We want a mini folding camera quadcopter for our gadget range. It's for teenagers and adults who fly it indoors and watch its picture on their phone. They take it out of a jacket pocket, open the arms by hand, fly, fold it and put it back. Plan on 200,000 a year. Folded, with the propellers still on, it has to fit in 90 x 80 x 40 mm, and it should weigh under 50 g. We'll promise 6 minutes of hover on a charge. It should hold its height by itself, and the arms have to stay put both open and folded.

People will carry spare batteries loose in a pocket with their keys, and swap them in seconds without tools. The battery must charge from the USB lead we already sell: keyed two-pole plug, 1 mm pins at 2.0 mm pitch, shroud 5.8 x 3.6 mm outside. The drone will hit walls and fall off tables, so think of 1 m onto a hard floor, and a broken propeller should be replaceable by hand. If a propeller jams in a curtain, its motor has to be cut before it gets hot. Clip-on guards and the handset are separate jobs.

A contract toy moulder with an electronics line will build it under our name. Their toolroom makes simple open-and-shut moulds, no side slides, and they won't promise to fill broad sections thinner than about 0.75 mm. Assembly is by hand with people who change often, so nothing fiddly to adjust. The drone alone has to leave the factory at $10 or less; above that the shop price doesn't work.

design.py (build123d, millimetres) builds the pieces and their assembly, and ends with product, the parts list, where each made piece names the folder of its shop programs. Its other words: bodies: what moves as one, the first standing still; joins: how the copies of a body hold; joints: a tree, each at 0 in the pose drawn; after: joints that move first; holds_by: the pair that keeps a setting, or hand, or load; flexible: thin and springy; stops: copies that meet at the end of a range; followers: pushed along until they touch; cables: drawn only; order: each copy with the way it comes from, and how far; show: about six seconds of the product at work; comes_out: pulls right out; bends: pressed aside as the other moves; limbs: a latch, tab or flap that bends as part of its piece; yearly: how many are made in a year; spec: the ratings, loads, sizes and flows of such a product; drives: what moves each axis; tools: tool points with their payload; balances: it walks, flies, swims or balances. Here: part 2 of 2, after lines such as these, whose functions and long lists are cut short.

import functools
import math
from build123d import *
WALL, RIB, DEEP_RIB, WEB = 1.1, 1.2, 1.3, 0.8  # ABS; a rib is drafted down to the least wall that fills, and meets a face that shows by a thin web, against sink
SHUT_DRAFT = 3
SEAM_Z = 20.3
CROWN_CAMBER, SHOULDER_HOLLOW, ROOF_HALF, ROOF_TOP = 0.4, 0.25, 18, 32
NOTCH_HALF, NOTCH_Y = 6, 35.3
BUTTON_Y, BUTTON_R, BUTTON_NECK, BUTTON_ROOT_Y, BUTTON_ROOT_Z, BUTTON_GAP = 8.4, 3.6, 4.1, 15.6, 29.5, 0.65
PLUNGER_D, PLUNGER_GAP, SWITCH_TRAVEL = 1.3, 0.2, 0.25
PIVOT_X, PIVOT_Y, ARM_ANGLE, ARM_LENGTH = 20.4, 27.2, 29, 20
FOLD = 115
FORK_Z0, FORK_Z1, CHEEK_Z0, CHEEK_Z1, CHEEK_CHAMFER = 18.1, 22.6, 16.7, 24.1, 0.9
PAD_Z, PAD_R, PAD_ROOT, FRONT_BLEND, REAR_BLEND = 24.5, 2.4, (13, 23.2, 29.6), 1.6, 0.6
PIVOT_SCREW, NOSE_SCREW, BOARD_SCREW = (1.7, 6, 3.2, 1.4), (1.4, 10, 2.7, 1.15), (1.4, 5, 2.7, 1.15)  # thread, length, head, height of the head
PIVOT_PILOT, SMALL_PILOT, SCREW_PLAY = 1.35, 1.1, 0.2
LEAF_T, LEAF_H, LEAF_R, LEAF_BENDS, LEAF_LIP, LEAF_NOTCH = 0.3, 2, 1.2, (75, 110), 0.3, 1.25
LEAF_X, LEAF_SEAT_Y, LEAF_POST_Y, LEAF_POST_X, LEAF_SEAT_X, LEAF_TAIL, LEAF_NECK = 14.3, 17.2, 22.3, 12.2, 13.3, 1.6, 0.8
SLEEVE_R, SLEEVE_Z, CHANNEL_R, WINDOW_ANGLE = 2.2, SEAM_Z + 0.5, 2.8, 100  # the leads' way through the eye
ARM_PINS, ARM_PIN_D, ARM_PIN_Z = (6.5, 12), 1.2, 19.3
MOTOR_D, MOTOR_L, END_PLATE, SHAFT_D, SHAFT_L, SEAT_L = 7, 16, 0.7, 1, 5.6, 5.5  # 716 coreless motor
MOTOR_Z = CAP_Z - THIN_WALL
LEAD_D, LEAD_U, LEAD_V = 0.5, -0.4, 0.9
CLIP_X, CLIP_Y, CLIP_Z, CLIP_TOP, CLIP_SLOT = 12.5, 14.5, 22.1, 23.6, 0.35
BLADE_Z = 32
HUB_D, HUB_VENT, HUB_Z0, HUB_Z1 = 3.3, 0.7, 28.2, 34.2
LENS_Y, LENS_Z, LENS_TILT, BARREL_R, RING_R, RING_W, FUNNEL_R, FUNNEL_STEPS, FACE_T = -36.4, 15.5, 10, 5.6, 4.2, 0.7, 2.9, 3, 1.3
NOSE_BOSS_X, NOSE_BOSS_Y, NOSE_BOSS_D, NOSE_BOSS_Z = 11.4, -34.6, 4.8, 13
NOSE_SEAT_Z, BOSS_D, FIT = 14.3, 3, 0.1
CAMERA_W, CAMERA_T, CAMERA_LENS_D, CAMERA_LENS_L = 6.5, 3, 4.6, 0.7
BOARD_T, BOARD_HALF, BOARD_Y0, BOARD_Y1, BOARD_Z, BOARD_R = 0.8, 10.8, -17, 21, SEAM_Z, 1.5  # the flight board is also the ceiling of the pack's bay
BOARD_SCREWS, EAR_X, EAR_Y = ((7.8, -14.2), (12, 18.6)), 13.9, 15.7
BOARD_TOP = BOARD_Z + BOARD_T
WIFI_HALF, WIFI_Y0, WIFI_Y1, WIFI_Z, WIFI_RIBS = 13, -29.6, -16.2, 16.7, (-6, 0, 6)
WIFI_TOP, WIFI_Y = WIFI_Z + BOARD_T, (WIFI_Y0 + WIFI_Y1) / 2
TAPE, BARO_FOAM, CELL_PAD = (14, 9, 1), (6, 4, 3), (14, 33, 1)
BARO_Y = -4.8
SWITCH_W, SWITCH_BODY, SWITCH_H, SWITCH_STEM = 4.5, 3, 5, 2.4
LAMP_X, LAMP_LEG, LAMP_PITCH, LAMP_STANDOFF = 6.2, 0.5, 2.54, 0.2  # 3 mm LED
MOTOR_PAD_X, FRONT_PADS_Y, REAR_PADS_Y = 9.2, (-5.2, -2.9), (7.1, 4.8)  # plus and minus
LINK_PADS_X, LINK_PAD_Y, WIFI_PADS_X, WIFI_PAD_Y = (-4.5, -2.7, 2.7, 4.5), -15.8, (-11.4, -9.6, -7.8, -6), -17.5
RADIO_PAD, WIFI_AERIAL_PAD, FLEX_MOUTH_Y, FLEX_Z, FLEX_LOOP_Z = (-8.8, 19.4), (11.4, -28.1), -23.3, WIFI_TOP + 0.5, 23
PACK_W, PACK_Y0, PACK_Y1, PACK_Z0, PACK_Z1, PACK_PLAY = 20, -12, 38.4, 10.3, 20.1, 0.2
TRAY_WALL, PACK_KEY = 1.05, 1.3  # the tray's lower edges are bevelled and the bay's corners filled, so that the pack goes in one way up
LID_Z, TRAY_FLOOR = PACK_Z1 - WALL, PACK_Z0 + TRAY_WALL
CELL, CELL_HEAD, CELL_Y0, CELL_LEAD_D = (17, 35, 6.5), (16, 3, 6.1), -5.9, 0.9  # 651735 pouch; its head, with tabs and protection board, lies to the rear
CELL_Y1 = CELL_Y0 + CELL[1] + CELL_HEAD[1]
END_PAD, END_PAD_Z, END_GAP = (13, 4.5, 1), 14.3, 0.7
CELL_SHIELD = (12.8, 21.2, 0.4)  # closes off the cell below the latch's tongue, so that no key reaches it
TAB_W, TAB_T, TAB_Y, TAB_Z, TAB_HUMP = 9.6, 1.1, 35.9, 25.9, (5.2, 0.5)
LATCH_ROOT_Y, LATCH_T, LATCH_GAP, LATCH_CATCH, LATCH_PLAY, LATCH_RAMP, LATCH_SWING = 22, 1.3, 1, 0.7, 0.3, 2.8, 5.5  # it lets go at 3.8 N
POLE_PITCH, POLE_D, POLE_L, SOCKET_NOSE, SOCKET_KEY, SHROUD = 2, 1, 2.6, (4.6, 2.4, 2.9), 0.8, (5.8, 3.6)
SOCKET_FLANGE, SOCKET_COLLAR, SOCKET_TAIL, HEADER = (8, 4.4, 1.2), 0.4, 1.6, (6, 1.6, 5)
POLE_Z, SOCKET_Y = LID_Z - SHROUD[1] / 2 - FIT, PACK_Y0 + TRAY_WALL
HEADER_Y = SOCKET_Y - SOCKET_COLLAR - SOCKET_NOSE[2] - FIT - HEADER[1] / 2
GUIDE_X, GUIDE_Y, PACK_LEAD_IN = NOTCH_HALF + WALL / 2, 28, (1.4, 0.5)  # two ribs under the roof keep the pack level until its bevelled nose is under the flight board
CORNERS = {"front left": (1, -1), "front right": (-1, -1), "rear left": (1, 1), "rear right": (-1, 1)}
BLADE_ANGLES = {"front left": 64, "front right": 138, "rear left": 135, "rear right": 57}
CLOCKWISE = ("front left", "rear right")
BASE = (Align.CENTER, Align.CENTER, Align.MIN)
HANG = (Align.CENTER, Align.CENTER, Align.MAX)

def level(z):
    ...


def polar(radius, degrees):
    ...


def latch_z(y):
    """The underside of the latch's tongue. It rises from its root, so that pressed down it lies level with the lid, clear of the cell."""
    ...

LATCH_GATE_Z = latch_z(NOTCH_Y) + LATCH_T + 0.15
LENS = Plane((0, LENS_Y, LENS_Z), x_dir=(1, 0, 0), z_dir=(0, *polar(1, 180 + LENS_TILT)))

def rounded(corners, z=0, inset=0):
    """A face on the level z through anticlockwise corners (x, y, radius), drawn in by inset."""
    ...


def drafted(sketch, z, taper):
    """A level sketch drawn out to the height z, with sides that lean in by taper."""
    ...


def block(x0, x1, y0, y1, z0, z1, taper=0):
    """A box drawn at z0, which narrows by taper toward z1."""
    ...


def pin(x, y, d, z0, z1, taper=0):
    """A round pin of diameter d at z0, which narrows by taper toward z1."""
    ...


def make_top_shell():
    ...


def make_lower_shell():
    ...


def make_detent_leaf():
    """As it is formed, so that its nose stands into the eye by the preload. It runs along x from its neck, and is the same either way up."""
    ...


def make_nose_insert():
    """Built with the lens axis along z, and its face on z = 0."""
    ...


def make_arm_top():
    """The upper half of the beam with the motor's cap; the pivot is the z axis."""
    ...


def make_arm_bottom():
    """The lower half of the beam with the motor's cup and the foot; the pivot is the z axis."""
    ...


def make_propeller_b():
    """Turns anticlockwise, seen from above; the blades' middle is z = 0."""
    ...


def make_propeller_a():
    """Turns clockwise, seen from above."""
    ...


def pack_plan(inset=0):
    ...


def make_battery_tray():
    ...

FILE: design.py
@functools.cache
def make_battery_lid():
    half, catch, inner = PACK_W / 2, NOTCH_Y - WALL - LATCH_PLAY, TRAY_WALL + FIT / 2
    back = [(y, latch_z(y) + LATCH_T) for y in (PACK_Y1, LATCH_ROOT_Y + 0.4)]
    with BuildPart() as tab:
        with BuildSketch(Plane.XZ.offset(-TAB_Y)):
            with Locations((0, latch_z(TAB_Y) + LATCH_T / 2)):
                for width, rise in ((TAB_W - 0.2, 0), TAB_HUMP):
                    Trapezoid(width, TAB_Z + rise - latch_z(TAB_Y) - LATCH_T / 2, 89, align=(Align.CENTER, Align.MIN))
            fillet(vertices().filter_by(lambda v: v.Y > TAB_Z + 0.1 or v.Y > TAB_Z - 0.1 and abs(v.X) > TAB_HUMP[0] / 2), 0.45)
        extrude(amount=-TAB_T)
        add(block(-half, half, TAB_Y, TAB_Y + TAB_T, latch_z(TAB_Y), ROOF_TOP, 0.6), mode=Mode.INTERSECT)
    with BuildPart() as lid:
        add(drafted(pack_plan(), PACK_Z1, SHUT_DRAFT))
        add(block(-TAB_W / 2 - LATCH_GAP, TAB_W / 2 + LATCH_GAP, LATCH_ROOT_Y, PACK_Y1, LID_Z, PACK_Z1), mode=Mode.SUBTRACT)
        with BuildSketch(Plane.YZ):  # lead-in under the flight board
            Polygon((PACK_Y0, PACK_Z1 - PACK_LEAD_IN[1]), (PACK_Y0 + PACK_LEAD_IN[0], PACK_Z1), (PACK_Y0, PACK_Z1), align=None)
        extrude(amount=half, both=True, mode=Mode.SUBTRACT)
        with BuildSketch(Plane.YZ):  # tongue of the latch
            Polygon((LATCH_ROOT_Y - 0.6, PACK_Z1), (LATCH_ROOT_Y, LID_Z), (PACK_Y1, latch_z(PACK_Y1)), *back, align=None)
        extrude(amount=TAB_W / 2, both=True)
        with BuildSketch(Plane.YZ):  # its barb
            Polygon(*[(y, latch_z(y) + LATCH_T - 0.1) for y in (catch - LATCH_RAMP, catch)], (catch, LATCH_GATE_Z + LATCH_CATCH), (catch - 0.4, LATCH_GATE_Z + LATCH_CATCH), align=None)
        extrude(amount=TAB_W / 2 - 1.5, both=True)
        add(tab.part)
        for y0, y1 in ((PACK_Y0 + inner, PACK_Y0 + inner + RIB), (PACK_Y1 - inner - RIB, PACK_Y1 - inner)):  # lips that locate it for welding
            with BuildSketch(level(LID_Z)):
                with Locations([(s * (half - inner - RIB), (y0 + y1) / 2) for s in (1, -1)]):
                    SlotOverall(2 * RIB, RIB)
            extrude(amount=-0.8)
    return lid.part


def board_holes():
    """x, y and diameter of the flight board's holes: two for the header, then those for the screws."""
    holes = [(POLE_PITCH / 2, HEADER_Y, POLE_D + 0.25), *((x, y, BOARD_SCREW[0] + SCREW_PLAY) for x, y in BOARD_SCREWS)]
    return [(s * x, y, d) for x, y, d in holes for s in (1, -1)]


def symmetric(corners):
    """A face from the corners (x, y, radius) of its left half, from front to rear."""
    return rounded(corners + [(-x, y, r) for x, y, r in corners[::-1]])


@functools.cache
def make_flight_board():
    with BuildPart() as board:
        with BuildSketch():
            add(symmetric([(BOARD_HALF, BOARD_Y0, BOARD_R), (BOARD_HALF, EAR_Y, 0.5), (EAR_X, EAR_Y, BOARD_R), (EAR_X, BOARD_Y1, BOARD_R)]))
            for x, y, d in board_holes():
                with Locations((x, y)):
                    Circle(d / 2, mode=Mode.SUBTRACT)
        extrude(amount=BOARD_T)
    return board.part


@functools.cache
def make_wifi_board():
    """A notch in each side goes round the post of a detent leaf, which keeps the board from shifting on its tape."""
    x, y0, y1 = LEAF_POST_X - 0.35, -LEAF_POST_Y - 0.95, -LEAF_POST_Y + 0.95
    with BuildPart() as board:
        with BuildSketch():
            add(symmetric([(WIFI_HALF, WIFI_Y0, BOARD_R), (WIFI_HALF, y0, 0), (x, y0, 0.5), (x, y1, 0.5), (WIFI_HALF, y1, 0), (WIFI_HALF, WIFI_Y1, BOARD_R)]))
        extrude(amount=BOARD_T)
    return board.part


FOAM_R = 0.8


def foam(width, length, thickness):
    with BuildPart() as pad:
        with BuildSketch():
            RectangleRounded(width, length, FOAM_R)
        extrude(amount=thickness)
    return pad.part


def make_barometer_foam():
    return foam(*BARO_FOAM)


def make_board_tape():
    return foam(*TAPE)


def make_cell_pad():
    return foam(*CELL_PAD)


def make_end_pad():
    return foam(*END_PAD)


def make_cell_shield():
    with BuildPart() as shield:
        with BuildSketch():
            RectangleRounded(CELL_SHIELD[0], CELL_SHIELD[1], FOAM_R)
        extrude(amount=CELL_SHIELD[2])
    return shield.part


def turned(*profile):
    with BuildPart() as part:
        with BuildSketch(Plane.XZ):
            Polygon(*profile, align=None)
        revolve(axis=Axis.Z)
    return part.part


# The motor's parts stand on the top face of its can; its brushes and crimps aren't drawn
CAN_R, CAN_WALL, TUBE_R, BUSH_R, BUSH_L, TUBE_END, MAGNET_R, COIL_END = MOTOR_D / 2, 0.3, 1.15, 0.9, 1.5, -11.5, 2.5, -13


def make_motor_can():
    return turned((BUSH_R, 0.5), (BUSH_R, TUBE_END), (TUBE_R, TUBE_END), (TUBE_R, -CAN_WALL), (CAN_R - CAN_WALL, -CAN_WALL), (CAN_R - CAN_WALL, -MOTOR_L),
                  (CAN_R, -MOTOR_L), (CAN_R, -0.2), (CAN_R - 0.2, 0), (TUBE_R, 0), (TUBE_R, 0.5))


def make_motor_magnet():
    return turned((TUBE_R, -1.2), (TUBE_R, TUBE_END + 0.2), (MAGNET_R, TUBE_END + 0.2), (MAGNET_R, -1.2))


def make_motor_bush():
    return turned((SHAFT_D / 2 + 0.02, 0), (BUSH_R, 0), (BUSH_R, BUSH_L), (SHAFT_D / 2 + 0.02, BUSH_L))


def make_motor_end_plate():
    inner = CAN_R - CAN_WALL
    return turned((0, -MOTOR_L - END_PLATE), (CAN_R, -MOTOR_L - END_PLATE), (CAN_R, -MOTOR_L), (inner, -MOTOR_L), (inner, COIL_END - 0.8),
                  (inner - 0.7, COIL_END - 0.8), (inner - 0.7, 0.6 - MOTOR_L), (0, 0.6 - MOTOR_L))


def make_motor_shaft():
    r = SHAFT_D / 2
    return turned((0, 0.65 - MOTOR_L), (r, 0.65 - MOTOR_L), (r, SHAFT_L - 0.1), (r - 0.1, SHAFT_L), (0, SHAFT_L))


def make_motor_coil():
    """The copper cup with its hub and commutator."""
    r, inner, outer = SHAFT_D / 2, MAGNET_R + 0.15, CAN_R - CAN_WALL - 0.15
    return turned((r, COIL_END - 1.8), (r + 0.25, COIL_END - 1.8), (r + 0.25, COIL_END), (outer, COIL_END), (outer, -1.5), (inner, -1.5), (inner, TUBE_END - 0.5),
                  (BUSH_R, TUBE_END - 0.5), (BUSH_R, TUBE_END - 0.1), (r, TUBE_END - 0.1))


def screw(d, length, head, height):
    """A thread-forming pan-head screw with a cross recess."""
    with BuildPart() as part:
        Cylinder(head / 2, height, align=BASE)
        fillet(part.edges().group_by(Axis.Z)[-1], 0.55 * height)
        add(turned((0, -length), (0.1 * d, -length), (d / 2, 0.8 * d - length), (d / 2, 0), (0, 0)))
        for plane in (Plane.XZ, Plane.YZ):
            with BuildSketch(plane):
                Polygon((-0.3 * head, height), (-0.08 * head, 0.3 * height), (0.08 * head, 0.3 * height), (0.3 * head, height), align=None)
            extrude(amount=0.14 * d, both=True, mode=Mode.SUBTRACT)
    return part.part


def make_pivot_screw():
    return screw(*PIVOT_SCREW)


def make_nose_screw():
    return screw(*NOSE_SCREW)


def make_board_screw():
    return screw(*BOARD_SCREW)


def make_camera():
    """Stands on the front of its square body."""
    with BuildPart() as camera:
        Box(CAMERA_W, CAMERA_W, CAMERA_T, align=HANG)
        Cylinder(CAMERA_LENS_D / 2, CAMERA_LENS_L, align=BASE)
        with Locations((0, 0, CAMERA_LENS_L)):
            Cone(0.6, 1.4, 0.4, align=HANG, mode=Mode.SUBTRACT)
    return camera.part


def make_cell():
    with BuildPart() as cell:
        Box(*CELL, align=(Align.CENTER, Align.MIN, Align.MIN))
        with Locations((0, CELL[1], CELL[2] / 2)):
            Box(*CELL_HEAD, align=(Align.CENTER, Align.MIN, Align.CENTER))
        fillet(cell.edges().filter_by(Axis.Y), 1)
    return cell.part


def keyed(play=0):
    """The section of the connector's nose."""
    with BuildSketch() as section:
        Rectangle(SOCKET_NOSE[0] + 2 * play, SOCKET_NOSE[1] + 2 * play)
        chamfer(section.vertices().group_by(Axis.Y)[0], SOCKET_KEY)
    return section.sketch


def make_battery_socket():
    """Stands on the front of its flange, between the poles; the flange reaches further down than up, so that it fits the tray one way."""
    top = LID_Z - POLE_Z - FIT / 2
    with BuildPart() as socket:
        extrude(Plane.XZ * keyed(), SOCKET_COLLAR + SOCKET_NOSE[2])
        chamfer(socket.edges().group_by(Axis.Y)[0], 0.2)
        add(block(-SHROUD[0] / 2 - 0.15, SHROUD[0] / 2 + 0.15, -SOCKET_COLLAR, 0, -top, top))
        add(block(-SOCKET_FLANGE[0] / 2, SOCKET_FLANGE[0] / 2, 0, SOCKET_FLANGE[2], top - SOCKET_FLANGE[1], top))
        with GridLocations(POLE_PITCH, 0, 2, 1):
            Cylinder(POLE_D / 2, SOCKET_FLANGE[2] + SOCKET_TAIL, rotation=(-90, 0, 0), align=BASE)
            Cylinder(POLE_D / 2 + 0.02, SOCKET_COLLAR + SOCKET_NOSE[2], rotation=(90, 0, 0), align=BASE, mode=Mode.SUBTRACT)
    return socket.part


def make_battery_header():
    """Hangs under the flight board, with two tails through it; its two pins stand in a keyed shroud toward the pack."""
    face = Plane.XZ.offset(-HEADER[1] / 2).shift_origin((0, HEADER[1] / 2, POLE_Z - BOARD_Z))
    with BuildPart() as header:
        Box(*HEADER, align=HANG)
        with GridLocations(POLE_PITCH, 0, 2, 1):
            Cylinder(POLE_D / 2, BOARD_T + 0.8, align=BASE)
        with BuildSketch(face):
            Rectangle(*SHROUD)
            add(keyed(FIT), mode=Mode.SUBTRACT)
        extrude(amount=-SOCKET_NOSE[2])
        chamfer(header.faces().sort_by(Axis.Y)[-1].inner_wires()[0].edges(), 0.25)
        with BuildSketch(face):
            with GridLocations(POLE_PITCH, 0, 2, 1):
                Circle(POLE_D / 2)
        extrude(amount=-POLE_L)
        chamfer(header.edges().filter_by(GeomType.CIRCLE).group_by(Axis.Y)[-1], 0.25)
    return header.part


def make_switch_body():
    with BuildPart() as body:
        Box(SWITCH_W, SWITCH_W, SWITCH_BODY, align=BASE)
        add(pin(0, 0, SWITCH_STEM + 0.1, SWITCH_BODY - 1 - SWITCH_TRAVEL, SWITCH_BODY), mode=Mode.SUBTRACT)
    return body.part


def make_switch_stem():
    return pin(0, 0, SWITCH_STEM, SWITCH_BODY - 1, SWITCH_H)


def make_head_lamp():
    """A 3 mm LED with its legs cut to 4 mm."""
    with BuildPart() as lamp:
        Cylinder(1.5, 5.2, align=BASE)
        fillet(lamp.edges().group_by(Axis.Z)[-1], 1.45)
        Cylinder(1.9, 1, align=BASE)
        with GridLocations(LAMP_PITCH, 0, 2, 1):
            Box(LAMP_LEG, LAMP_LEG, 4, align=HANG)
    return lamp.part


def arm_place(corner):
    sx, sy = CORNERS[corner]
    return Location((sx * PIVOT_X, sy * PIVOT_Y, 0), (0, 0, 90 - sx * (90 - sy * ARM_ANGLE)))


def on_arm(corner, u, v, z):
    return [round(c, 3) for c in (arm_place(corner) * Pos(u, v, z)).position]


def motor_place(corner, z=0):
    return arm_place(corner) * Pos(ARM_LENGTH, 0, MOTOR_Z + z)


def leaf_place(corner):
    sx, sy = CORNERS[corner]
    return Plane((sx * LEAF_X, sy * LEAF_SEAT_Y, FORK_Z0 + LEAF_H / 2), x_dir=(0, sy, 0), z_dir=(0, 0, sx * sy)).location


def propeller_place(corner):
    return Location(on_arm(corner, ARM_LENGTH, 0, BLADE_Z), (0, 0, BLADE_ANGLES[corner]))


if __name__ == "__main__":
    arm_top, arm_bottom, propeller_a, propeller_b = make_arm_top(), make_arm_bottom(), make_propeller_a(), make_propeller_b()
    can, magnet, bush, end_plate, shaft, coil = make_motor_can(), make_motor_magnet(), make_motor_bush(), make_motor_end_plate(), make_motor_shaft(), make_motor_coil()
    pivot_screw, nose_screw, board_screw, lamp = make_pivot_screw(), make_nose_screw(), make_board_screw(), make_head_lamp()
    leaf, end_pad = make_detent_leaf(), make_end_pad()
    assembly = Compound(children=[
        Location() * make_lower_shell(),  # Lower shell-1
        Location() * make_top_shell(),  # Top shell-1
        LENS.location * make_nose_insert(),  # Nose insert-1
        LENS.offset(-FACE_T).location * make_camera(),  # Camera-1
        *[arm_place(c) * arm_top for c in CORNERS],  # Arm top
        *[arm_place(c) * arm_bottom for c in CORNERS],  # Arm bottom
        *[leaf_place(c) * leaf for c in CORNERS],  # Detent leaf
        *[motor_place(c) * can for c in CORNERS],  # Motor can
        *[motor_place(c) * magnet for c in CORNERS],  # Motor magnet
        *[motor_place(c, z) * bush for c in CORNERS for z in (0.5 - BUSH_L, TUBE_END)],  # Motor bush
        *[motor_place(c) * end_plate for c in CORNERS],  # Motor end plate
        *[motor_place(c) * shaft for c in CORNERS],  # Motor shaft
        *[motor_place(c) * coil for c in CORNERS],  # Motor coil
        *[propeller_place(c) * propeller_a for c in CORNERS if c in CLOCKWISE],  # Propeller A
        *[propeller_place(c) * propeller_b for c in CORNERS if c not in CLOCKWISE],  # Propeller B
        *[arm_place(c) * Pos(0, 0, PAD_Z) * pivot_screw for c in CORNERS],  # Pivot screw
        *[Location((s * NOSE_BOSS_X, NOSE_BOSS_Y, NOSE_SEAT_Z), (180, 0, 0)) * nose_screw for s in (1, -1)],  # Nose screw
        *[Location((s * x, y, BOARD_TOP)) * board_screw for x, y in BOARD_SCREWS for s in (1, -1)],  # Board screw
        Location((0, 0, BOARD_Z)) * make_flight_board(),  # Flight board-1
        Location((0, HEADER_Y, BOARD_Z)) * make_battery_header(),  # Battery header-1
        Location((0, BUTTON_Y, BOARD_TOP)) * make_switch_body(),  # Switch body-1
        Location((0, BUTTON_Y, BOARD_TOP)) * make_switch_stem(),  # Switch stem-1
        Location((0, BARO_Y, BOARD_TOP)) * make_barometer_foam(),  # Barometer foam-1
        Location((0, WIFI_Y, WIFI_Z - TAPE[2])) * make_board_tape(),  # Board tape-1
        Location((0, 0, WIFI_Z)) * make_wifi_board(),  # Wi-Fi board-1
        *[Location((s * LAMP_X, WIFI_Y0 - LAMP_STANDOFF, WIFI_TOP + LAMP_LEG / 2), (90, 0, 0)) * lamp for s in (1, -1)],  # Head lamp
        Location() * make_battery_tray(),  # Battery tray-1
        Location() * make_battery_lid(),  # Battery lid-1
        Location((0, CELL_Y0, TRAY_FLOOR)) * make_cell(),  # Cell-1
        Location((0, CELL_Y0 + CELL[1] - CELL_PAD[1] / 2, LID_Z - CELL_SHIELD[2] - CELL_PAD[2])) * make_cell_pad(),  # Cell pad-1
        Location((0, PACK_Y1 - TRAY_WALL - 0.15 - CELL_SHIELD[1] / 2, LID_Z - CELL_SHIELD[2])) * make_cell_shield(),  # Cell shield-1
        *[Location((0, y, END_PAD_Z), (s * 90, 0, 0)) * end_pad for y, s in ((CELL_Y0, 1), (CELL_Y1, -1))],  # End pad
        Location((0, SOCKET_Y, POLE_Z)) * make_battery_socket(),  # Battery socket-1
    ])


def wire(d, colour, *points):
    """A lead through points (body, place) or (body, place, direction)."""
    through = []
    for k, (body, place, *way) in enumerate(points):
        way = Vector(way[0]) if way else (Vector(place) - Vector(points[k - 1][1])).normalized() + (Vector(points[k + 1][1]) - Vector(place)).normalized()
        through.append([body, list(place), [round(c, 3) for c in way.normalized()]])
    return {"d": d, "finish": colour + " plastic", "through": through}


def motor_lead(corner, pole):
    """Under the motor, up the duct, along the beam, through the eye, in a loop to its clip, and to the flight board; pole 0 is plus.
    It passes the sleeve on the stop's side, so that folding winds it onto the sleeve, at a radius of five diameters, and takes 5 mm from the loop."""
    sx, sy = CORNERS[corner]
    side, v, z, seat = sx * sy, LEAD_V * (1 - 2 * pole), SEAM_Z + (LEAD_D + 0.02) * (0.5 + pole), MOTOR_Z - MOTOR_L - END_PLATE
    duct, channel = ARM_LENGTH - MOTOR_D / 2 - 0.32, (SLEEVE_R + CHANNEL_R) / 2
    bend, shift = (ARM_LENGTH + LEAD_U - duct) / 2, side * 1.3 - v * 0.6
    down, up, back = (0, 0, -1), (0, 0, 1), (-1, 0, 0)
    in_arm = [((ARM_LENGTH + LEAD_U, v, seat), down), ((duct + bend, v * 0.8, seat - bend), back), ((duct, v * 0.6, seat), up), ((duct, v * 0.6, z - 1.8), up),
              ((duct - 1.8, v * 0.6 + 0.35 * shift, z), (-1, 0.3 * shift, 0)), ((ARM_PINS[1] - 0.3, side * 1.3, z), back), ((4.5, side * 1.3, z), back),
              *[((*polar(channel, side * a), z), (*polar(1, side * (a + 90)), 0)) for a in (55, 90)]]
    turn = Rot(Z=arm_place(corner).orientation.Z)
    pad, gripped = (REAR_PADS_Y if sy > 0 else FRONT_PADS_Y)[pole], CLIP_Z + LEAD_D * (0.6 + pole)
    in_body = [((14.6, 28.2, z), (-1, -0.1, 0)), ((10.5, 28.4, z + 1.8), (-1, -0.2, 0.5)), ((7.4, 24.2, z + 3.6), (0, -1, 0)), ((10.6, 19.8, z + 3.2), (0.7, -1, -0.2)),
               ((CLIP_X, CLIP_Y + 1, gripped), (0, -1, 0)), ((CLIP_X, CLIP_Y - 1, gripped), (0, -1, 0)), ((MOTOR_PAD_X, abs(pad), BOARD_TOP + LEAD_D / 2), (-0.3, -1, -0.4))]
    return wire(LEAD_D, (("red", "blue") if corner in CLOCKWISE else ("white", "black"))[pole],
                *[(corner + " arm", on_arm(corner, *p), tuple((turn * Pos(way)).position)) for p, way in in_arm],
                *[("fuselage", (sx * x, sy * y, h), (sx * a, sy * b, c)) for (x, y, h), (a, b, c) in in_body])


def cell_lead(s, colour):
    """From the cell's head round a loop behind it, forward along an upper corner of the tray, and across to its solder tail on the socket."""
    x, z, r, tail = CELL[0] / 2 - 0.05, LID_Z - CELL_LEAD_D / 2 - 0.05, 3, SOCKET_Y + SOCKET_FLANGE[2] + SOCKET_TAIL / 2
    points = [((x - 2 * r, CELL_Y1, POLE_Z), (0, 1, 0)), ((x - r, CELL_Y1 + r + 0.5, POLE_Z + 0.5), (1, 0, 0.2)), ((x, CELL_Y1, z), (0, -1, 0)), ((x, tail + r, z), (0, -1, 0)),
              ((x - r, tail, z - 0.4), (-1, 0, -0.35)), ((POLE_PITCH / 2 + POLE_D / 2, tail, POLE_Z), (-1, 0, 0))]
    return wire(CELL_LEAD_D, colour, *[("pack", (s * a, b, c), (s * u, v, w)) for (a, b, c), (u, v, w) in points])


def camera_flex():
    """17 ways at 0.3 pitch, given by its thickness. It stays on the centre line, and stands in a loop that lets its end be drawn back and plugged in."""
    start = LENS.from_local_coords((0, 2.4, -FACE_T - CAMERA_T))
    points = [((start.Y, start.Z), (1, 0.2)), ((start.Y + 1.3, FLEX_LOOP_Z - 2), (0, 1)), ((start.Y + 2.8, FLEX_LOOP_Z), (1, 0)), ((start.Y + 4.3, FLEX_LOOP_Z - 2.5), (0, -1)),
              ((FLEX_MOUTH_Y - 2.8, FLEX_Z), (1, 0)), ((FLEX_MOUTH_Y, FLEX_Z), (1, 0))]
    return wire(0.2, "orange", *[("fuselage", (0, *place), (0, *way)) for place, way in points])


def link_lead(k, colour):
    start, end, reach = LINK_PADS_X[k], WIFI_PADS_X[k], LINK_PAD_Y - 5.5 - 0.8 * k
    return wire(LEAD_D, colour, ("fuselage", (start, LINK_PAD_Y, BOARD_TOP + LEAD_D / 2), (0, -1, 0.4)), ("fuselage", ((start + end) / 2, reach, BOARD_TOP), (-1, 0, -0.35)),
                ("fuselage", (end, WIFI_PAD_Y, WIFI_TOP + LEAD_D / 2), (0, 0.6, -1)))


def moulded(folder, material="ABS"):
    return {"folder": folder, "material": material, "finish": "#242426 plastic"}


def motor_part(material, finish, grams):
    return {"bought": "coreless DC motor 716, 3.7 V, 14000 rpm/V, 1.4 A, shaft 1 mm", "material": material, "finish": finish, "grams": grams}


def tapping(d, length, *_):
    return {"bought": f"TAPPING {d}x{length}", "finish": "nickel"}


def stator(n):
    return [f"Motor can-{n}", f"Motor magnet-{n}", f"Motor bush-{2 * n - 1}", f"Motor bush-{2 * n}", f"Motor end plate-{n}"]


def rotor(n):
    return [f"Motor shaft-{n}", f"Motor coil-{n}"]


def spin(turns):
    return {c + " rotor": 360 * turns for c in CORNERS}


def stowed(fold):
    """Blades laid parallel along each flank, with the arms folded that far."""
    move = {}
    for c, (sx, sy) in CORNERS.items():
        sense = -1 if c in CLOCKWISE else 1
        move |= {c + " fold": fold, c + " rotor": sense * (90 - 30 * sx - BLADE_ANGLES[c] + sx * sy * fold)}
    return move


ARMS = [(n, c, *CORNERS[c]) for n, c in enumerate(CORNERS, 1)]
PROPELLERS = dict(zip(CORNERS, ("Propeller A-1", "Propeller B-1", "Propeller B-2", "Propeller A-2")))
PACK = ["Battery tray-1", "Battery lid-1", "Cell shield-1", "Cell-1", "Cell pad-1", "End pad-1", "End pad-2", "Battery socket-1"]
SWITCH = "tactile switch 4.5 x 4.5 x 5, 12 V 50 mA"
UP, DOWN = [0, 0, 1], [0, 0, -1]
BUTTON_SWING = round(math.degrees((PLUNGER_GAP + SWITCH_TRAVEL) / (BUTTON_ROOT_Y - BUTTON_Y + PLUNGER_D / 2)), 1)

product = {
    "name": "Mini folding camera quadcopter",
    "yearly": 200000,
    "balances": True,
    "pieces": {
        "Top shell": moulded("top_shell"),
        "Lower shell": moulded("lower_shell"),
        "Nose insert": moulded("nose_insert"),
        "Arm top": moulded("arm_top"),
        "Arm bottom": moulded("arm_bottom"),
        "Detent leaf": {"folder": "detent_leaf", "material": "stainless spring steel 301", "finish": "stainless steel", "flexible": True},
        "Propeller A": moulded("propeller_a", "PP"),
        "Propeller B": moulded("propeller_b", "PP"),
        "Battery tray": moulded("battery_tray"),
        "Battery lid": moulded("battery_lid"),
        "Flight board": {"folder": "flight_board", "material": "FR4", "finish": "green plastic"},
        "Wi-Fi board": {"folder": "wifi_board", "material": "FR4", "finish": "green plastic"},
        "Barometer foam": {"folder": "barometer_foam", "material": "foam", "finish": "black foam"},
        "Board tape": {"folder": "board_tape", "material": "foam", "finish": "white foam"},
        "Cell pad": {"folder": "cell_pad", "material": "foam", "finish": "black foam"},
        "End pad": {"folder": "end_pad", "material": "foam", "finish": "black foam"},
        "Cell shield": {"folder": "cell_shield", "material": "FR4", "finish": "green plastic"},
        "Motor can": motor_part("steel", "nickel", 0.95),
        "Motor magnet": motor_part("steel", "blackened steel", 1.1),
        "Motor bush": motor_part("bronze", "bronze", 0.02),
        "Motor end plate": motor_part("PBT-GF30", "white plastic", 0.1),
        "Motor shaft": motor_part("stainless steel", "stainless steel", 0.13),
        "Motor coil": motor_part("copper", "copper", 0.43),
        "Pivot screw": tapping(*PIVOT_SCREW),
        "Nose screw": tapping(*NOSE_SCREW),
        "Board screw": tapping(*BOARD_SCREW),
        "Camera": {"bought": "camera module GC032A, 0.3 MP, 6.5 x 6.5, 2.8 V, 8-bit parallel, on a 17-way flex of 0.3 pitch", "material": "PC", "finish": "black plastic", "grams": 0.3},
        "Cell": {"bought": "LiPo cell 651735, 3.7 V 300 mAh 25 C, wrapped, with a protection board that cuts out at 10 A and by its own thermistor", "material": "aluminium", "finish": "aluminium", "grams": 7.6},
        "Battery socket": {"bought": "keyed battery socket, 2 poles, 1 mm pins, pitch 2.0, 9 A", "material": "PA6", "finish": "white plastic", "grams": 0.1},
        "Battery header": {"bought": "keyed right-angle battery header, 2 poles, 1 mm pins, pitch 2.0, 9 A", "material": "PA6", "finish": "black plastic", "grams": 0.15},
        "Switch body": {"bought": SWITCH, "material": "PA6", "finish": "black plastic", "grams": 0.1},
        "Switch stem": {"bought": SWITCH, "material": "PA6", "finish": "grey plastic", "grams": 0.02},
        "Head lamp": {"bought": "LED 3", "finish": "clear", "grams": 0.08},
    },
    "bodies": {
        "fuselage": ["Lower shell-1", "Top shell-1"],
        **{c + " arm": [f"Arm top-{n}", f"Arm bottom-{n}", *stator(n)] for n, c, sx, sy in ARMS},
        **{c + " propeller": [*rotor(n), PROPELLERS[c]] for n, c, sx, sy in ARMS},
        "pack": PACK,
        "switch stem": ["Switch stem-1"],
    },
    "joins": [
        *[[f"Arm top-{n}", f"Arm bottom-{n}", "snap"] for n, c, sx, sy in ARMS],  # the stirrup; two pins pressed into ribbed sockets hold the beam shut
        *[[f"Motor can-{n}", f"Arm top-{n}", "press"] for n, c, sx, sy in ARMS],
        *[[f"Motor shaft-{n}", PROPELLERS[c], "press"] for n, c, sx, sy in ARMS],
        ["Camera-1", "Nose insert-1", "glue"],
        *[[part, "Flight board-1", "solder"] for part in ("Battery header-1", "Switch body-1")],
        *[[f"Head lamp-{n}", "Wi-Fi board-1", "solder"] for n in (1, 2)],
        ["Barometer foam-1", "Flight board-1", "glue"],  # by its ends; the sensor dents its middle, which is drawn flat
        ["Board tape-1", "Wi-Fi board-1", "glue"],
        ["Board tape-1", "Lower shell-1", "glue"],
        *[[pad, "Cell-1", "glue"] for pad in ("Cell pad-1", "End pad-1", "End pad-2")],
        ["Cell shield-1", "Battery lid-1", "glue"],  # ahead of the latch's tongue
        ["Battery lid-1", "Battery tray-1", "weld"],  # ultrasonic; the ridge that melts into the seam isn't drawn
    ],
    "joints": [
        *[{"name": c + " fold", "type": "hinge", "on": "fuselage", "moves": c + " arm", "at": on_arm(c, 0, 0, SEAM_Z), "axis": [0, 0, -sx * sy],
           "range": [0, FOLD], "holds_by": [f"Detent leaf-{n}", f"Arm bottom-{n}"]} for n, c, sx, sy in ARMS],
        *[{"name": c + " rotor", "type": "hinge", "on": c + " arm", "moves": c + " propeller", "at": on_arm(c, ARM_LENGTH, 0, MOTOR_Z),
           "axis": DOWN if c in CLOCKWISE else UP} for c in CORNERS],
        {"name": "battery", "type": "slide", "on": "fuselage", "moves": "pack", "at": [0, PACK_Y0, POLE_Z], "axis": [0, 1, 0], "range": [0, PACK_Y1 - PACK_Y0 + 2],
         "comes_out": True, "after": {"latch": LATCH_SWING}, "holds_by": ["latch", "Top shell-1"]},
        {"name": "switch", "type": "slide", "on": "fuselage", "moves": "switch stem", "at": [0, BUTTON_Y, BOARD_TOP + SWITCH_H], "axis": DOWN, "range": [0, SWITCH_TRAVEL]},
    ],

    "limbs": [
        {"name": "button", "of": "Top shell-1", "at": [0, BUTTON_ROOT_Y, BUTTON_ROOT_Z], "axis": [1, 0, 0], "range": [0, BUTTON_SWING],
         "box": [[-BUTTON_R - 0.1, BUTTON_Y - BUTTON_R - 0.1, BOARD_TOP + SWITCH_H], [BUTTON_R + 0.1, BUTTON_ROOT_Y, ROOF_TOP]]},
        {"name": "latch", "of": "Battery lid-1", "at": [0, LATCH_ROOT_Y, LID_Z + WALL / 2], "axis": [-1, 0, 0], "range": [0, LATCH_SWING],
         "box": [[-TAB_W / 2 - 0.2, LATCH_ROOT_Y, LID_Z - 0.2], [TAB_W / 2 + 0.2, PACK_Y1 + 0.2, TAB_Z + TAB_HUMP[1] + 0.2]]},
    ],
    "followers": [
        {"joint": "switch", "between": ["Switch stem-1", "button"], "toward": -1},
    ],
    "bends": [[f"Detent leaf-{n}", f"Arm bottom-{n}"] for n, c, sx, sy in ARMS],
    "stops": [
        *[{"joint": c + " fold", "at": 0, "between": [f"Arm top-{n}", "Top shell-1"]} for n, c, sx, sy in ARMS],
        *[{"joint": c + " fold", "at": FOLD, "between": [f"Arm bottom-{n}", "Lower shell-1"]} for n, c, sx, sy in ARMS],
        {"joint": "battery", "at": 0, "between": ["Battery tray-1", "Lower shell-1"]},
        {"joint": "latch", "at": LATCH_SWING, "between": ["latch", "Battery tray-1"]},
    ],
    # A rotor hovers at 24,000 rpm and 0.41 mN m; at full throttle it reaches 32,800 rpm and 0.185 N, 1.8 times its share of the weight.
    "drives": [{"joint": c + " rotor", "by": [f"Motor can-{n}", f"Motor shaft-{n}"], "rated": 0.0006, "peak": 0.0009, "speed": 196800} for n, c, sx, sy in ARMS],
    "tools": [{"on": "Camera-1", "at": [0, LENS_Y, LENS_Z], "payload_kg": 0}],
    # VBAT: the cell, 3.7 V, 2.2 A in hover and 5 A at full throttle, by two leads to the keyed socket, and through the header to the flight board.
    # +3V0: flight board U5, 50 mA, for processor U1, inertial sensor U2, barometer U3, radio U4 with its aerial, and the tail lamp.
    # VSYS: Wi-Fi board, 200 mA, held at 3.3 V or more by the boost converter U2 however the cell sags, for the video chip U1 with its aerial, and the
    # head lamps. +2V8: its U3, 30 mA, for the camera on the flex. The board gives off 0.6 W, and is switched off after two minutes at rest on the ground.
    # Motors, 1.2 A each at full throttle: plus on VBAT, minus on the switches Q1 to Q4, 5 A each, by a pair of leads through each fold.
    # One blocked motor draws up to 3.3 A, and four draw 8 to 9 A: U1 sees either on the shunt R11 and drops the gates within 0.1 s, in which a coil warms by 8 K.
    # The button SW1 doesn't carry the current: U1 sleeps on the cell, and its program wakes on the button or drops all four gates. There is no brake or encoder.
    # Four leads take VBAT, ground, enable and the telephone's commands between the two boards.
    "cables": [
        *[motor_lead(c, pole) for c in CORNERS for pole in (0, 1)],
        *[link_lead(k, colour) for k, colour in enumerate(("red", "black", "yellow", "white"))],
        cell_lead(1, "red"),
        cell_lead(-1, "black"),
        camera_flex(),
        wire(LEAD_D, "grey", ("fuselage", (*RADIO_PAD, BOARD_TOP + LEAD_D / 2), (1, 0.3, 0.6)), ("fuselage", (-5, 24, 24.5)), ("fuselage", (-4, 30, 25)), ("fuselage", (0, 32, 25)),
             ("fuselage", (4, 30, 25)), ("fuselage", (5, 23, 25.5), (0, -1, 0))),
        wire(LEAD_D, "grey", ("fuselage", (*WIFI_AERIAL_PAD, WIFI_TOP + LEAD_D / 2), (-0.3, 0, 1)), ("fuselage", (8.5, -29, 24)), ("fuselage", (0, -29, 27.5)),
             ("fuselage", (-8.5, -27, 26.5)), ("fuselage", (-11, -22, 26), (0, 1, 0))),
    ],
    # The leads are laid in each arm before it is closed, and clipped and soldered before the top shell goes on.
    "order": [
        *[{"group": c + " arm", "steps": [{"put": [f"Arm top-{n}"]}, {"put": stator(n) + rotor(n), "from": DOWN, "travel": 20},
                                          {"put": [f"Arm bottom-{n}"], "from": DOWN, "travel": 15}]} for n, c, sx, sy in ARMS],
        {"group": "nose", "steps": [{"put": ["Nose insert-1"]}, {"put": ["Camera-1"], "from": list(-LENS.z_dir), "travel": 10}]},
        {"group": "Wi-Fi", "steps": [{"put": ["Wi-Fi board-1"]}, {"put": ["Head lamp-1", "Head lamp-2"], "from": UP, "travel": 8}, {"put": ["Board tape-1"], "from": DOWN, "travel": 5}]},
        {"group": "flight control", "steps": [{"put": ["Flight board-1"]}, {"put": ["Switch body-1", "Switch stem-1"], "from": UP, "travel": 8},
                                              {"put": ["Battery header-1"], "from": DOWN, "travel": 5}, {"put": ["Barometer foam-1"], "from": UP, "travel": 8}]},
        {"group": "cell", "steps": [{"put": ["Cell-1"]}, {"put": ["Cell pad-1"], "from": UP, "travel": 5}, {"put": ["End pad-1"], "from": [0, -1, 0], "travel": 5},
                                    {"put": ["End pad-2"], "from": [0, 1, 0], "travel": 5}]},
        {"group": "lid", "steps": [{"put": ["Battery lid-1"]}, {"put": ["Cell shield-1"], "from": DOWN, "travel": 5}]},
        {"group": "pack", "steps": [{"put": ["Battery tray-1"]}, {"put": ["@cell"], "from": UP, "travel": 10}, {"put": ["Battery socket-1"], "from": UP, "travel": 10},
                                    {"put": ["@lid"], "from": UP, "travel": 5}]},
        {"put": ["Lower shell-1"]},
        {"put": ["@nose"], "from": list(LENS.y_dir), "travel": 15},
        {"put": ["@Wi-Fi"], "from": UP, "travel": 12},
        {"put": [f"Detent leaf-{n}" for n, c, sx, sy in ARMS], "from": UP, "travel": 8},
        *[{"put": [f"@{c} arm"], "from": UP, "travel": 25} for c in CORNERS],
        {"put": ["@flight control"], "from": UP, "travel": 12},
        {"put": [f"Board screw-{n}" for n in (1, 2, 3, 4)], "from": UP, "travel": 8},
        {"put": ["Top shell-1"], "from": UP, "travel": 20},
        {"put": [f"Pivot screw-{n}" for n, c, sx, sy in ARMS], "from": UP, "travel": 10},
        {"put": ["Nose screw-1", "Nose screw-2"], "from": DOWN, "travel": 12},
        {"put": ["@pack"], "from": [0, 1, 0], "travel": 55},
        {"put": list(PROPELLERS.values()), "from": UP, "travel": 8},
    ],
    "show": [
        {"move": stowed(0), "seconds": 0.4},
        {"move": stowed(FOLD), "seconds": 1.2},
        {"move": stowed(0), "seconds": 1.2},
        {"move": {"button": BUTTON_SWING}, "seconds": 0.2},
        {"move": {"button": 0}, "light": True, "seconds": 0.2},
        {"move": spin(8), "seconds": 3, "steady": True},
    ],
    "spec": {"grams": 38, "size": [None, None, HUB_Z1], "volts": 3.7, "watts": 8.3, "run_hours": 0.1},
}
